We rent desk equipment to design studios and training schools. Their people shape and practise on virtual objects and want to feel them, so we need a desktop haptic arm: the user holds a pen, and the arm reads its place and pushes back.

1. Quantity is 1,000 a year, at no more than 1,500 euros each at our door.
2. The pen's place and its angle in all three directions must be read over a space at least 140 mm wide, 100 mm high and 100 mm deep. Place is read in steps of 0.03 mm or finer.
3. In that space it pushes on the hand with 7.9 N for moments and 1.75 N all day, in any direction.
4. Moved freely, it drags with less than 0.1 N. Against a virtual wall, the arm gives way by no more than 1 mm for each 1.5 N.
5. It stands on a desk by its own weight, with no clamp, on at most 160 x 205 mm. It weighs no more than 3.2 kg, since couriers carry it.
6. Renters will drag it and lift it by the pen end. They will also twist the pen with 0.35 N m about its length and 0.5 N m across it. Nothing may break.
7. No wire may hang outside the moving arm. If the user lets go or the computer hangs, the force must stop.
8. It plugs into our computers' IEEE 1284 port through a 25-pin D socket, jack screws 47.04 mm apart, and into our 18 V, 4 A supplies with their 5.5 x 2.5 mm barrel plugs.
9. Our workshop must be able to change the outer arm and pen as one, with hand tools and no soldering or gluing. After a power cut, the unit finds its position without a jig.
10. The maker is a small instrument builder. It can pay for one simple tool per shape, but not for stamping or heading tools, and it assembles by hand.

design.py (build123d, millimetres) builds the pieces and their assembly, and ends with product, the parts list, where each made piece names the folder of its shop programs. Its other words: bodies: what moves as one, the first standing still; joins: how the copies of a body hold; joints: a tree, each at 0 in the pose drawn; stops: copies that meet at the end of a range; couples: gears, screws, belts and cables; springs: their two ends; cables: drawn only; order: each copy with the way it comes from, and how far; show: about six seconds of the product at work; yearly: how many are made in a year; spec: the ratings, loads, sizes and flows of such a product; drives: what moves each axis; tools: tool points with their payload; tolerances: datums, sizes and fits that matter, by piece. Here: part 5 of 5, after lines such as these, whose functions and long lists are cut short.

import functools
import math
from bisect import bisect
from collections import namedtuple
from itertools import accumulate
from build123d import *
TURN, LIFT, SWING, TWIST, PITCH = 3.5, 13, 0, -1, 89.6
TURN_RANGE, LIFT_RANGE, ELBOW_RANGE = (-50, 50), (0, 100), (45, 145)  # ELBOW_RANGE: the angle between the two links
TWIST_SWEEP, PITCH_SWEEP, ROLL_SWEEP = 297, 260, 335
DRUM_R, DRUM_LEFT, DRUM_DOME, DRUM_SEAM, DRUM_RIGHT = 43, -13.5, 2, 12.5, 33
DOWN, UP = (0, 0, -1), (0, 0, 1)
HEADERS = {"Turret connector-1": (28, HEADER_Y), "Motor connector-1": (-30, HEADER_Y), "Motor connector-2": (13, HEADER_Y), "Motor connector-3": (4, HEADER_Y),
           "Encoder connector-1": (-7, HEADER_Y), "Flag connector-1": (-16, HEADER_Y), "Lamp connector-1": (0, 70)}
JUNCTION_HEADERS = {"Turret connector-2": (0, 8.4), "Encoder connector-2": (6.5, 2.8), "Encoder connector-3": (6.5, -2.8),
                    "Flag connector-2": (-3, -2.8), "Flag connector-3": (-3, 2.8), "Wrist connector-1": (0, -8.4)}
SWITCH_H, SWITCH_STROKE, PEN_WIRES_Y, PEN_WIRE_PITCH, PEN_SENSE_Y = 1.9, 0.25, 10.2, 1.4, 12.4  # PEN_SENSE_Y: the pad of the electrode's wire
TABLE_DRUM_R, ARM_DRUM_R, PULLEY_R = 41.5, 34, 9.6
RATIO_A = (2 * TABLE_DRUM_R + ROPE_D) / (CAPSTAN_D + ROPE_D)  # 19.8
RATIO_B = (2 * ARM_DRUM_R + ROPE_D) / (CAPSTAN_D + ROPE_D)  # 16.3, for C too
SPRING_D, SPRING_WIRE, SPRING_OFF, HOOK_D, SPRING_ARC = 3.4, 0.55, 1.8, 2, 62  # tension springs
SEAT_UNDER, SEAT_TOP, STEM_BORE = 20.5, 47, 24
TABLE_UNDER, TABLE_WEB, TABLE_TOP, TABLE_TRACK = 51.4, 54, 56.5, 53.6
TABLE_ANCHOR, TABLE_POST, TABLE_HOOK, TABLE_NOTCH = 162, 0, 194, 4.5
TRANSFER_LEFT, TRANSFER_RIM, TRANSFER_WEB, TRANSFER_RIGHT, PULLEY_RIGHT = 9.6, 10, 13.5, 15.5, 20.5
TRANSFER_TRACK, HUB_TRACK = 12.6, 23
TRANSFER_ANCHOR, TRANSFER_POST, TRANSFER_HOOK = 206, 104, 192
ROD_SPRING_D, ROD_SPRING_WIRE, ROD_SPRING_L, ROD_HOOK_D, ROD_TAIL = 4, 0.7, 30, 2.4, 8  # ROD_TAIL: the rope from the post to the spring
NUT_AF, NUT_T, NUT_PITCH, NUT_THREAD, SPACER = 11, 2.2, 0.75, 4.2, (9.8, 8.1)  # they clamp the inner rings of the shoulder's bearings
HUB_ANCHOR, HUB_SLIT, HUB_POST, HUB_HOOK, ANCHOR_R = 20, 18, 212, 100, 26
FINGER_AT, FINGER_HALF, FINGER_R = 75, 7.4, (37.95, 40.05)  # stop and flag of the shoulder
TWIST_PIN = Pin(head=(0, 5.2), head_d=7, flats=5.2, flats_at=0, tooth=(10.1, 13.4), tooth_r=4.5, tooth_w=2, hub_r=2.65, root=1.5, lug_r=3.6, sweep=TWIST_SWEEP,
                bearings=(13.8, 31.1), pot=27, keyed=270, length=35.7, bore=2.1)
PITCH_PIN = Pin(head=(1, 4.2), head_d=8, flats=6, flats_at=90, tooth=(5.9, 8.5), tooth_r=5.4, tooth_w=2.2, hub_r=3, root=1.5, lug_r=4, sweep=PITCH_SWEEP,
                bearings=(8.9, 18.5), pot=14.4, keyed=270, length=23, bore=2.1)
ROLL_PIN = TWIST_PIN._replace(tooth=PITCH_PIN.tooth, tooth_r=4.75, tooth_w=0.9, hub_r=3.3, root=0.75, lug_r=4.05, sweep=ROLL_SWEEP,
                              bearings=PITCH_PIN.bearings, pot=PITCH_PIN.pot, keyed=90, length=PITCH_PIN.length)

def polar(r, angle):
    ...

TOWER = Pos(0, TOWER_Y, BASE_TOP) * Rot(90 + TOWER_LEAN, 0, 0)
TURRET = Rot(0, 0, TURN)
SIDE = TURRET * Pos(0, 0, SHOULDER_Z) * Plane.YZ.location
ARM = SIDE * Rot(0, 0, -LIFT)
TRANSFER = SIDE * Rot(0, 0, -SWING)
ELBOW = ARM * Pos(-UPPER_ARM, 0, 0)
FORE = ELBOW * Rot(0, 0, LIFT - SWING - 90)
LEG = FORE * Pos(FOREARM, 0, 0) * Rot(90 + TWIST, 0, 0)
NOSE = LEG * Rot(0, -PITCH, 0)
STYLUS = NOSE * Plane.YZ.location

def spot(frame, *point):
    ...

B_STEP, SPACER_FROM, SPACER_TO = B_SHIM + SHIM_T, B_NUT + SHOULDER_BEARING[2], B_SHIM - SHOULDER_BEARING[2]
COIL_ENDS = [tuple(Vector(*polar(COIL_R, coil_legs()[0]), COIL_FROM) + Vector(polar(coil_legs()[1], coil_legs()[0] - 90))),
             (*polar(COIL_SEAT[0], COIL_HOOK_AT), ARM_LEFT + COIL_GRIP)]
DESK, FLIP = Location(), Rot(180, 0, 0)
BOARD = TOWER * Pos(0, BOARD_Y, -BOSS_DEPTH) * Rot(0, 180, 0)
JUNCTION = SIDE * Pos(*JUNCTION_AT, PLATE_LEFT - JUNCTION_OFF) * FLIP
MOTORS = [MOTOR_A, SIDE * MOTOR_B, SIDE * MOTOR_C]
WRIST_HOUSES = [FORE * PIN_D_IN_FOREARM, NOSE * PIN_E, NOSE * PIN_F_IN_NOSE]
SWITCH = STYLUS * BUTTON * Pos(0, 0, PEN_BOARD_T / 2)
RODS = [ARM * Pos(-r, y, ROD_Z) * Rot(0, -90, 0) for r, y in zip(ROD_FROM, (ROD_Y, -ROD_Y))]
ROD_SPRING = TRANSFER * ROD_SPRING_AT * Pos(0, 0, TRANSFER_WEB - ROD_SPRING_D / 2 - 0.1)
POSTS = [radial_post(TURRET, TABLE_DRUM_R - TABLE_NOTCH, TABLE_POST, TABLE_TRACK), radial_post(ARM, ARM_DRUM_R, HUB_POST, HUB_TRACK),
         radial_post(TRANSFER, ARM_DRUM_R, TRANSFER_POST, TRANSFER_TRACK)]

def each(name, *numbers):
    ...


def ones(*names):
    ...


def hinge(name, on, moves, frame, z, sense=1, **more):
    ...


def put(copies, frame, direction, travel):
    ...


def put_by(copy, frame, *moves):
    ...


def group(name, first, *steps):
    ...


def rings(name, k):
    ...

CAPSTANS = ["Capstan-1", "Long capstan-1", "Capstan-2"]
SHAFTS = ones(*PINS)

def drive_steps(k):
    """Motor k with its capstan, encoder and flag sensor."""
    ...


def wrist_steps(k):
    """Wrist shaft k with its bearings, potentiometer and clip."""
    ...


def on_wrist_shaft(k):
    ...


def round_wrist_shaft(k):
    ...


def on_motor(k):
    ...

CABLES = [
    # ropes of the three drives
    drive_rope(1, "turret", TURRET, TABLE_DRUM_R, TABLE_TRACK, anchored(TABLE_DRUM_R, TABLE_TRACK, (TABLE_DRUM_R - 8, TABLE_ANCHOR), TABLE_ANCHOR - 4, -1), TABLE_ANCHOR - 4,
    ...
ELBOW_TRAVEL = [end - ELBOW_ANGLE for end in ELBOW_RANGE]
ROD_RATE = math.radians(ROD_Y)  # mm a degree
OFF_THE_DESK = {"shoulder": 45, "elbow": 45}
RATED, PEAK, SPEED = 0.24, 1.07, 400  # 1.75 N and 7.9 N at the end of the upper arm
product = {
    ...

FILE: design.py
    "bodies": {
        "frame": ones("Base", "Tower", "Pedestal"),
        "turret": [*ones("Turret bracket", "Spindle", "Turret wave washer", "Turret circlip", "Turntable drum", "Turntable spring", "Clutch post", "Turret board",
                         "Capstan steady", "Steady bearing", "Steady screw", "Lead clip", "Flag foil",
                         "Left turret cover", "Right turret cover", "Balance spring"), *each("Turret bearing ring", 1, 2), *each("Turntable screw", 1, 2, 3), *each("Grommet", 1, 2),
                   *each("Turntable washer", 1, 2, 3), "Turret harness sleeve-2", "Motor lead sleeve-2", *JUNCTION_HEADERS, *each("Turret board screw", 1, 2),
                   *each("Left cover screw", 1, 2), *each("Right cover screw", 1, 2), *each("Shoulder bearing", 1, 2), *on_motor(2), *on_motor(3)],
        "upper arm": [*ones("Upper arm", "Upper arm cover", "Hub cap", "Hub weight", "Drum spring", "Shoulder shaft", "Shim", "Bearing spacer", "Shoulder nut", "Transfer wave washer",
                            "Finger foil", "Elbow connector", "Harness sleeve",
                            "Elbow shaft", "Elbow disc spring", "Elbow screw", "Elbow cap", "Elbow wave washer", "Elbow clip"), "Clutch post-2", *each("Hub screw", 1, 2, 3, 4),
                      *each("Weight screw", 1, 2), *each("Arm screw", 1, 2), *each("Shoulder bearing ring", 1, 2), *each("Transfer bearing ring", 1, 2), *each("Elbow bearing ring", 1, 2)],
        "transfer drum": [*ones("Transfer drum", "Transfer weight", "Rod spring", "Rod post", "Rope nipple"), "Drum spring-2", "Clutch post-3", "Flag foil-2",
                          *each("Weight screw", 3, 4), *each("Transfer bearing", 1, 2)],
        "upper rod": ["Transfer rod-1"], "lower rod": ["Transfer rod-2"],
        "forearm": [*ones("Forearm", "Forearm cover", "Ferrule"), "Harness sleeve-2", "Rope nipple-2", *each("Forearm screw", 1, 2), *each("Elbow bearing", 1, 2), *round_wrist_shaft(1)],
        "leg": [*ones("Wrist leg", "Wrist leg back"), "Ferrule-2", *on_wrist_shaft(1), *on_wrist_shaft(2)],
        "nose": [*ones("Nose", "Nose top"), *round_wrist_shaft(2), *round_wrist_shaft(3)],
        "stylus": [*ones("Stylus barrel", "Grip electrode", "Grip", "Stylus tail", "Stylus board", "Switch"), *on_wrist_shaft(3)],
        "button": ones("Button", "Switch plunger"),
        **{f"rotor {axis}": [f"Motor rotor-{k}", CAPSTANS[k - 1], f"Encoder disk-{k}", f"Capstan screw-{k}", *ones("Steady bearing ring") * (axis == "B")] for k, axis in enumerate("ABC", 1)},
    },
    "joins": [
        *([pad, "Base-1", "glue"] for pad in each("Foot pad", 1, 2, 3, 4, 5)),
        ["Lamp lens-1", "Tower-1", "glue"], ["Lamp-1", "Lamp lens-1", "glue"], ["Capstan lid-1", "Pedestal-1", "press"], ["Heat pad-1", "Tower-1", "glue"],
        ["Power plug-1", "Power socket-1", "press"],  # held by the socket's spring contact, and pulled out by hand
        ["Stem plug-1", "Pedestal-1", "press"],
        *([part, "Main board-1", "solder"] for part in [*ones("Data socket", "Power socket"), *HEADERS]),
        *([part, "Turret board-1", "solder"] for part in JUNCTION_HEADERS),
        *([f"Encoder disk-{k}", capstan, "glue"] for k, capstan in enumerate(CAPSTANS, 1)), ["Steady bearing-1", "Capstan steady-1", "press"],
        *([ring, "Pedestal-1", "press"] for ring in each("Turret bearing", 1, 2)),
        *([ring, "Turret bracket-1", "press"] for ring in [*each("Shoulder bearing", 1, 2), "Spindle-1"]),
        *([part, "Transfer drum-1", "press"] for part in [*each("Transfer bearing", 1, 2), "Clutch post-3", "Rod post-1"]),
        *([ring, "Forearm-1", "press"] for ring in each("Elbow bearing", 1, 2)),
        ["Clutch post-1", "Turntable drum-1", "press"], ["Clutch post-2", "Upper arm-1", "glue"],  # with epoxy, in a roughened cradle
        ["Flag foil-1", "Turntable drum-1", "glue"], ["Flag foil-2", "Transfer drum-1", "glue"], ["Finger foil-1", "Upper arm-1", "glue"],
        ["Elbow connector-1", "Upper arm-1", "glue"],  # only its receptacle, by tape
        *([part, "Upper arm-1", "press"] for part in ones("Shoulder shaft", "Hub cap", "Elbow cap", "Harness sleeve")),
        ["Harness sleeve-2", "Forearm-1", "glue"], ["Forearm cover-1", "Forearm-1", "glue"], ["Wrist leg-1", "Wrist leg back-1", "glue"], ["Nose-1", "Nose top-1", "glue"],
        *([shaft, half, "glue"] for shaft in SHAFTS[:2] for half in ones("Wrist leg", "Wrist leg back")), ["Roll shaft-1", "Stylus barrel-1", "glue"],
        *([f"Wrist bearing-{k}", "Forearm-1" if k < 3 else "Nose-1", "glue"] for k in range(1, 7)),
        *(["Ferrule-1", half, "glue"] for half in ones("Forearm", "Forearm cover")), *(["Ferrule-2", half, "glue"] for half in ones("Wrist leg", "Wrist leg back")),
        *([f"{sleeve} sleeve-{k}", seat, "glue"] for sleeve in ("Turret harness", "Motor lead") for k, seat in enumerate(ones("Pedestal", "Turntable drum"), 1)),
        ["Potentiometer-1", "Forearm-1", "glue"], ["Potentiometer-2", "Nose-1", "glue"], ["Potentiometer-3", "Nose-1", "glue"],
        ["Grip electrode-1", "Stylus barrel-1", "glue"], ["Grip-1", "Stylus barrel-1", "press"], ["Stylus tail-1", "Stylus barrel-1", "glue"], ["Switch-1", "Stylus board-1", "solder"], ["Stylus board-1", "Stylus barrel-1", "glue"],
    ],
    "joints": [
        hinge("turret", "frame", "turret", DESK, SEAT_TOP, range=[end - TURN for end in TURN_RANGE]),
        hinge("shoulder", "turret", "upper arm", SIDE, 0, -1, range=[end - LIFT for end in LIFT_RANGE]),
        hinge("elbow", "upper arm", "forearm", ELBOW, DRUM_SEAM, -1, range=ELBOW_TRAVEL),
        hinge("twist", "forearm", "leg", WRIST_HOUSES[0], TWIST_PIN.bearings[0], -1, range=[side * TWIST_SWEEP / 2 - TWIST for side in (-1, 1)], holds_by="hand", after=OFF_THE_DESK),
        hinge("pitch", "leg", "nose", WRIST_HOUSES[1], PITCH_PIN.bearings[0], -1, range=[side * PITCH_SWEEP / 2 - PITCH for side in (-1, 1)], holds_by="hand", after=OFF_THE_DESK),
        hinge("roll", "nose", "stylus", WRIST_HOUSES[2], ROLL_PIN.bearings[0], -1, range=[-ROLL_SWEEP / 2, ROLL_SWEEP / 2], holds_by="hand", after=OFF_THE_DESK),
        {**hinge("button", "stylus", "button", SWITCH, SWITCH_H, -1, range=[0, SWITCH_STROKE], holds_by=ones("Switch", "Switch plunger")), "type": "slide"},
        hinge("transfer", "upper arm", "transfer drum", ARM, TRANSFER_RIGHT, -1),
        # the rods hang between their ropes, and run clear of the arm's guides
        *({**hinge(name, "upper arm", name, rod, 0, -1, range=sorted(side * ROD_RATE * end for end in ELBOW_TRAVEL)), "type": "slide"}
          for name, rod, side in zip(("upper rod", "lower rod"), RODS, (1, -1))),
        hinge("rotor A", "frame", "rotor A", MOTORS[0], 0), hinge("rotor B", "turret", "rotor B", MOTORS[1], 0, -1), hinge("rotor C", "turret", "rotor C", MOTORS[2], 0, -1),
    ],
    "stops": [
        *({"joint": "turret", "at": end - TURN, "between": ones("Turntable drum", "Pedestal")} for end in TURN_RANGE),
        *({"joint": "shoulder", "at": end - LIFT, "between": ones("Upper arm", "Turret bracket")} for end in LIFT_RANGE),
        *({"joint": "elbow", "at": end, "between": ones("Forearm", "Upper arm")} for end in ELBOW_TRAVEL),
        *({"joint": joint, "at": side * sweep / 2 - pose, "between": [SHAFTS[k - 1], house]} for side in (-1, 1) for k, (joint, sweep, pose, house) in
          enumerate((("twist", TWIST_SWEEP, TWIST, "Forearm-1"), ("pitch", PITCH_SWEEP, PITCH, "Nose-1"), ("roll", ROLL_SWEEP, 0, "Nose-1")), 1)),
    ],
    "couples": [
        {"follows": "rotor A", "drive": "turret", "ratio": -RATIO_A, "cable": True},
        {"follows": "rotor B", "drive": "shoulder", "ratio": -RATIO_B, "cable": True},
        {"follows": "upper rod", "drive": "elbow", "ratio": ROD_RATE, "cable": True},
        {"follows": "lower rod", "drive": "elbow", "ratio": -ROD_RATE, "cable": True},
        {"follows": "transfer", "drive": "upper rod", "ratio": 1 / ROD_RATE, "cable": True},
        {"follows": "rotor C", "drive": "transfer", "ratio": -RATIO_B, "cable": True},  # it follows the drum's angle to the turret, so the shoulder turns it too
    ],

    "springs": [{"copy": "Balance spring-1", "from": ["turret", spot(SIDE, *COIL_ENDS[0])], "to": ["upper arm", spot(SIDE, *COIL_ENDS[1])]},
                # each extension spring pulls from its peg on the end of a rope that lies on the same drum
                *({"copy": copy, "from": [body, spot(frame, *polar(rim + SPRING_OFF, hook_at), z)], "to": [body, spot(frame, *polar(rim + SPRING_OFF, hook_at + arc), z)]}
                  for copy, body, frame, rim, hook_at, arc, z in (("Turntable spring-1", "turret", TURRET, TABLE_DRUM_R, TABLE_HOOK, SPRING_ARC, TABLE_TRACK),
                                                                  ("Drum spring-1", "upper arm", ARM, ARM_DRUM_R, HUB_HOOK, SPRING_ARC, HUB_TRACK),
                                                                  ("Drum spring-2", "transfer drum", TRANSFER, ARM_DRUM_R, TRANSFER_HOOK, -SPRING_ARC, TRANSFER_TRACK))),
                {"copy": "Rod spring-1", "from": ["transfer drum", spot(ROD_SPRING, 0, 0, 0)], "to": ["transfer drum", spot(ROD_SPRING, ROD_SPRING_L, 0, 0)]}],
    "drives": [
        {"joint": "turret", "by": ["Motor-1", "Motor rotor-1"], "rated": RATED, "peak": PEAK, "speed": SPEED},  # its ratio gives a fifth more; the controller holds it to the others' force
        {"joint": "shoulder", "by": ["Motor-2", "Motor rotor-2"], "rated": RATED, "peak": PEAK, "speed": SPEED},
        {"joint": "elbow", "by": ["Motor-3", "Motor rotor-3"], "rated": RATED, "peak": PEAK, "speed": SPEED, "with": "shoulder"},
    ],
    "tools": [{"on": "Nose-1", "at": spot(NOSE, 0, 0, 0), "payload_kg": 0.18}],
    "tolerances": {"Bearing spacer": {"datums": [[sum(SPACER) / 4, 0, SPACER_FROM]], "features": [{"at": [sum(SPACER) / 4, 0, SPACER_TO], "place": 0.02}]}},
    "cables": CABLES,
    # The wrist harness is threaded through its sleeves, ferrules and shafts, soldered and tested before any shell closes; other leads go in with their plugs on.
    # The rods are strung on the bench, with the beam open and the drum's back face up: the nipple goes into the drum, the drum onto the shoulder shaft, the rods into
    #   their guides, the elbow's nipple into the forearm, and the forearm into the arm; then the tail is wrapped and hooked to its spring. The cover goes on after that.
    # The balance spring is hooked with the arm raised, where it is nearly slack: its leg is pressed toward the plate, and the hook is let into its hole.
    # The ropes of B and C are strung once the arm is in its bearings, from the open left side and through the hub's windows, before the covers and the cap go on.
    # Forearm and wrist are bonded, and are changed as one: unhook the rods' spring through the bracket's window, unscrew the beam's cover, part the elbow's connector,
    #   take out the elbow screw, and lift the nipple out past the flat of the elbow shaft.
    "order": [
        {"put": ["Base-1"]}, put("Tower-1", DESK, UP, 20), put(each("Base screw", 1, 2, 3, 4), DESK, DOWN, 25), put(each("Foot pad", 1, 2, 3, 4, 5), DESK, DOWN, 10),
        wrist_steps(1), wrist_steps(2), wrist_steps(3),
        group("stylus board", "Stylus board-1", put(ones("Switch", "Switch plunger"), SWITCH, UP, 10)),
        group("stylus", "Stylus barrel-1", put("@wrist shaft 3", STYLUS, DOWN, 15), put("@stylus board", STYLUS, UP, 60), put("Button-1", SWITCH, UP, 15),
              put("Grip electrode-1", STYLUS, UP, 45), put("Grip-1", STYLUS, UP, 60), put("Stylus tail-1", STYLUS, UP, 15)),
        group("wrist", "Nose-1", put("@stylus", NOSE, UP, 20), put("@wrist shaft 2", NOSE, UP, 20), put("Nose top-1", NOSE, UP, 20),
              put("Wrist leg back-1", LEG, DOWN, 20), put_by("Wrist leg-1", LEG, (0, 0, 5), (0, -25, 0)), put("Ferrule-2", LEG, (-1, 0, 0), 10)),
        group("forearm", "Forearm-1", put(rings("Elbow bearing", 1), FORE, DOWN, 20), put(rings("Elbow bearing", 2), FORE, UP, 15), put("Rope nipple-2", FORE, UP, 10),
              put("Elbow shaft-1", FORE, UP, 30), put("Elbow wave washer-1", FORE, DOWN, 15), put_by("Elbow clip-1", FORE, (7, 0, 0), (0, 0, -15)),
              put("@wrist shaft 1", FORE, DOWN, 20), put("Harness sleeve-2", FORE, DOWN, 20), put("Forearm cover-1", FORE, DOWN, 25), put(each("Forearm screw", 1, 2), FORE, UP, 20),
              put("Ferrule-1", FORE, (1, 0, 0), 15), put("@wrist", FORE, (1, 0, 0), 15)),
        group("transfer drum", "Transfer drum-1", put(rings("Transfer bearing", 1), TRANSFER, DOWN, 15), put(rings("Transfer bearing", 2), TRANSFER, UP, 15),
              put("Clutch post-3", POSTS[2], UP, 15), put(["Rod post-1", "Flag foil-2", "Drum spring-2"], TRANSFER, DOWN, 15), put("Transfer weight-1", TRANSFER, DOWN, 15),
              put(each("Weight screw", 3, 4), TRANSFER, UP, 15), put("Rope nipple-1", TRANSFER, UP, 15)),
        group("arm", "Upper arm-1", put("Shoulder shaft-1", ARM, UP, 45), put(each("Hub screw", 1, 2, 3, 4), ARM, UP, 15), put("Hub weight-1", ARM, DOWN, 45),
              put(each("Weight screw", 1, 2), ARM, UP, 15), put(["Clutch post-2", "Drum spring-1"], ARM, DOWN, 45), put_by("Finger foil-1", ARM, (*polar(-3, FINGER_AT), 0), (0, 0, -20)),
              put("Elbow connector-1", ARM, DOWN, 35), put(each("Transfer rod", 1, 2), ARM, DOWN, 35), put("@transfer drum", ARM, DOWN, 35),
              put("@forearm", ARM, DOWN, 50), put("Elbow disc spring-1", ARM, UP, 15), put("Elbow screw-1", ARM, UP, 20), put("Rod spring-1", ARM, DOWN, 25),
              put("Harness sleeve-1", ARM, DOWN, 35), put_by("Upper arm cover-1", ARM, (0, 0, -4.5), (5, 0, 0), (3, 3, -3.5), (0, 0, -30)), put(each("Arm screw", 1, 2), ARM, UP, 25),
              put("Elbow cap-1", ARM, UP, 15), put("Transfer wave washer-1", ARM, DOWN, 25), put("Shim-1", ARM, DOWN, 25)),
        group("turntable", "Turntable drum-1", put("Clutch post-1", POSTS[0], UP, 20), put(["Turntable spring-1", "Flag foil-1"], TURRET, DOWN, 15),
              put("Turret harness sleeve-2", TURRET, UP, 10), put("Motor lead sleeve-2", TURRET, UP, 10)),
        group("turret board", "Turret board-1", put(list(JUNCTION_HEADERS), JUNCTION, UP, 10)),
        group("steady", "Capstan steady-1", put(rings("Steady bearing", 1), SIDE, UP, 10)),
        group("turret", "Turret bracket-1", put("Spindle-1", TURRET, DOWN, 20), put(rings("Shoulder bearing", 1), SIDE, DOWN, 25), put("Bearing spacer-1", SIDE, UP, 20),
              put(rings("Shoulder bearing", 2), SIDE, UP, 15), put("@turret board", SIDE, DOWN, 30), put("Lead clip-1", SIDE, DOWN, 30), put(each("Turret board screw", 1, 2), SIDE, DOWN, 30),
              *drive_steps(2), *drive_steps(3), put(each("Grommet", 1, 2), SIDE, DOWN, 40), put("@turntable", TURRET, DOWN, 50), put(each("Turntable washer", 1, 2, 3), TURRET, DOWN, 20), put(each("Turntable screw", 1, 2, 3), TURRET, DOWN, 45),
              put("Balance spring-1", SIDE, UP, 45), put("@steady", SIDE, UP, 30), put("Steady screw-1", SIDE, UP, 30),
              put("@arm", SIDE, UP, 70), put("Shoulder nut-1", SIDE, DOWN, 40)),
        group("pedestal", "Pedestal-1", put(rings("Turret bearing", 1), DESK, DOWN, 25), put(rings("Turret bearing", 2), DESK, UP, 20), *drive_steps(1),
              put("Turret harness sleeve-1", DESK, UP, 15), put("Motor lead sleeve-1", DESK, UP, 15), put("Motor hatch-1", DESK, DOWN, 10), put(each("Hatch screw", 1, 2), DESK, DOWN, 12),
              put("@turret", DESK, UP, 50), put("Turret wave washer-1", DESK, DOWN, 20), put("Turret circlip-1", DESK, DOWN, 20), put("Stem plug-1", DESK, DOWN, 10),
              put("Left turret cover-1", SIDE, DOWN, 70), put(each("Left cover screw", 1, 2), SIDE, UP, 50), put("Hub cap-1", SIDE, UP, 20),
              put("Right turret cover-1", SIDE, UP, 60), put(each("Right cover screw", 1, 2), SIDE, UP, 25), put("Capstan lid-1", DESK, UP, 20)),
        put("@pedestal", DESK, (0, -1, 0), 150), put(each("Pedestal screw", 1, 2, 3, 4), TOWER, DOWN, 50),
        group("lamp", "Lamp lens-1", put("Lamp-1", TOWER, DOWN, 10)), put("@lamp", TOWER, DOWN, 30), put("Heat pad-1", TOWER, DOWN, 30),
        group("main board", "Main board-1", put([*ones("Data socket", "Power socket"), *HEADERS], BOARD, UP, 15)),
        put("@main board", TOWER, DOWN, 40), put([*each("Board screw", 1, 2, 3, 4), *each("Jack screw", 1, 2)], TOWER, DOWN, 30),
        put("Rear cover-1", TOWER, DOWN, 50), put(each("Rear screw", 1, 2, 3, 4), TOWER, DOWN, 40), put("Power plug-1", TOWER, DOWN, 30),
    ],
    "show": [
        {"move": {"shoulder": 32, "elbow": 28, "pitch": 10}, "seconds": 1}, {"light": True, "move": {"turret": 32, "twist": -45, "button": SWITCH_STROKE}, "seconds": 1},
        {"move": {"shoulder": 58, "elbow": 45, "turret": 0, "twist": 0, "pitch": -15, "roll": 90}, "seconds": 1.1},
        {"move": {"shoulder": 30, "elbow": 8, "turret": -38, "twist": 50, "pitch": 30, "roll": -60}, "seconds": 1.2},
        {"move": {"shoulder": 14, "elbow": 30, "turret": -8, "twist": 10, "roll": 0, "button": 0}, "seconds": 0.9},
        {"move": {"shoulder": 0, "elbow": 0, "turret": 0, "twist": 0, "pitch": 0}, "seconds": 0.9},
    ],
    "spec": {"grams": 3080, "volts": 18, "watts": 50,
             "loads": [*({"on": "Nose-1", "newtons": 7.9, "way": push, "at": spot(NOSE, 0, 0, 0)} for push in ((1, 0, 0), (0, 1, 0))),
                       # against the stops: a hand that drags or lifts the whole device by the wrist, and fingers that twist the stylus
                       *({"joint": joint, "newton_metres": torque} for joint, torque in
                         {"turret": 2.9, "shoulder": 4.1, "elbow": 4.0, "twist": 0.5, "pitch": 0.5, "roll": 0.35}.items())]},
}
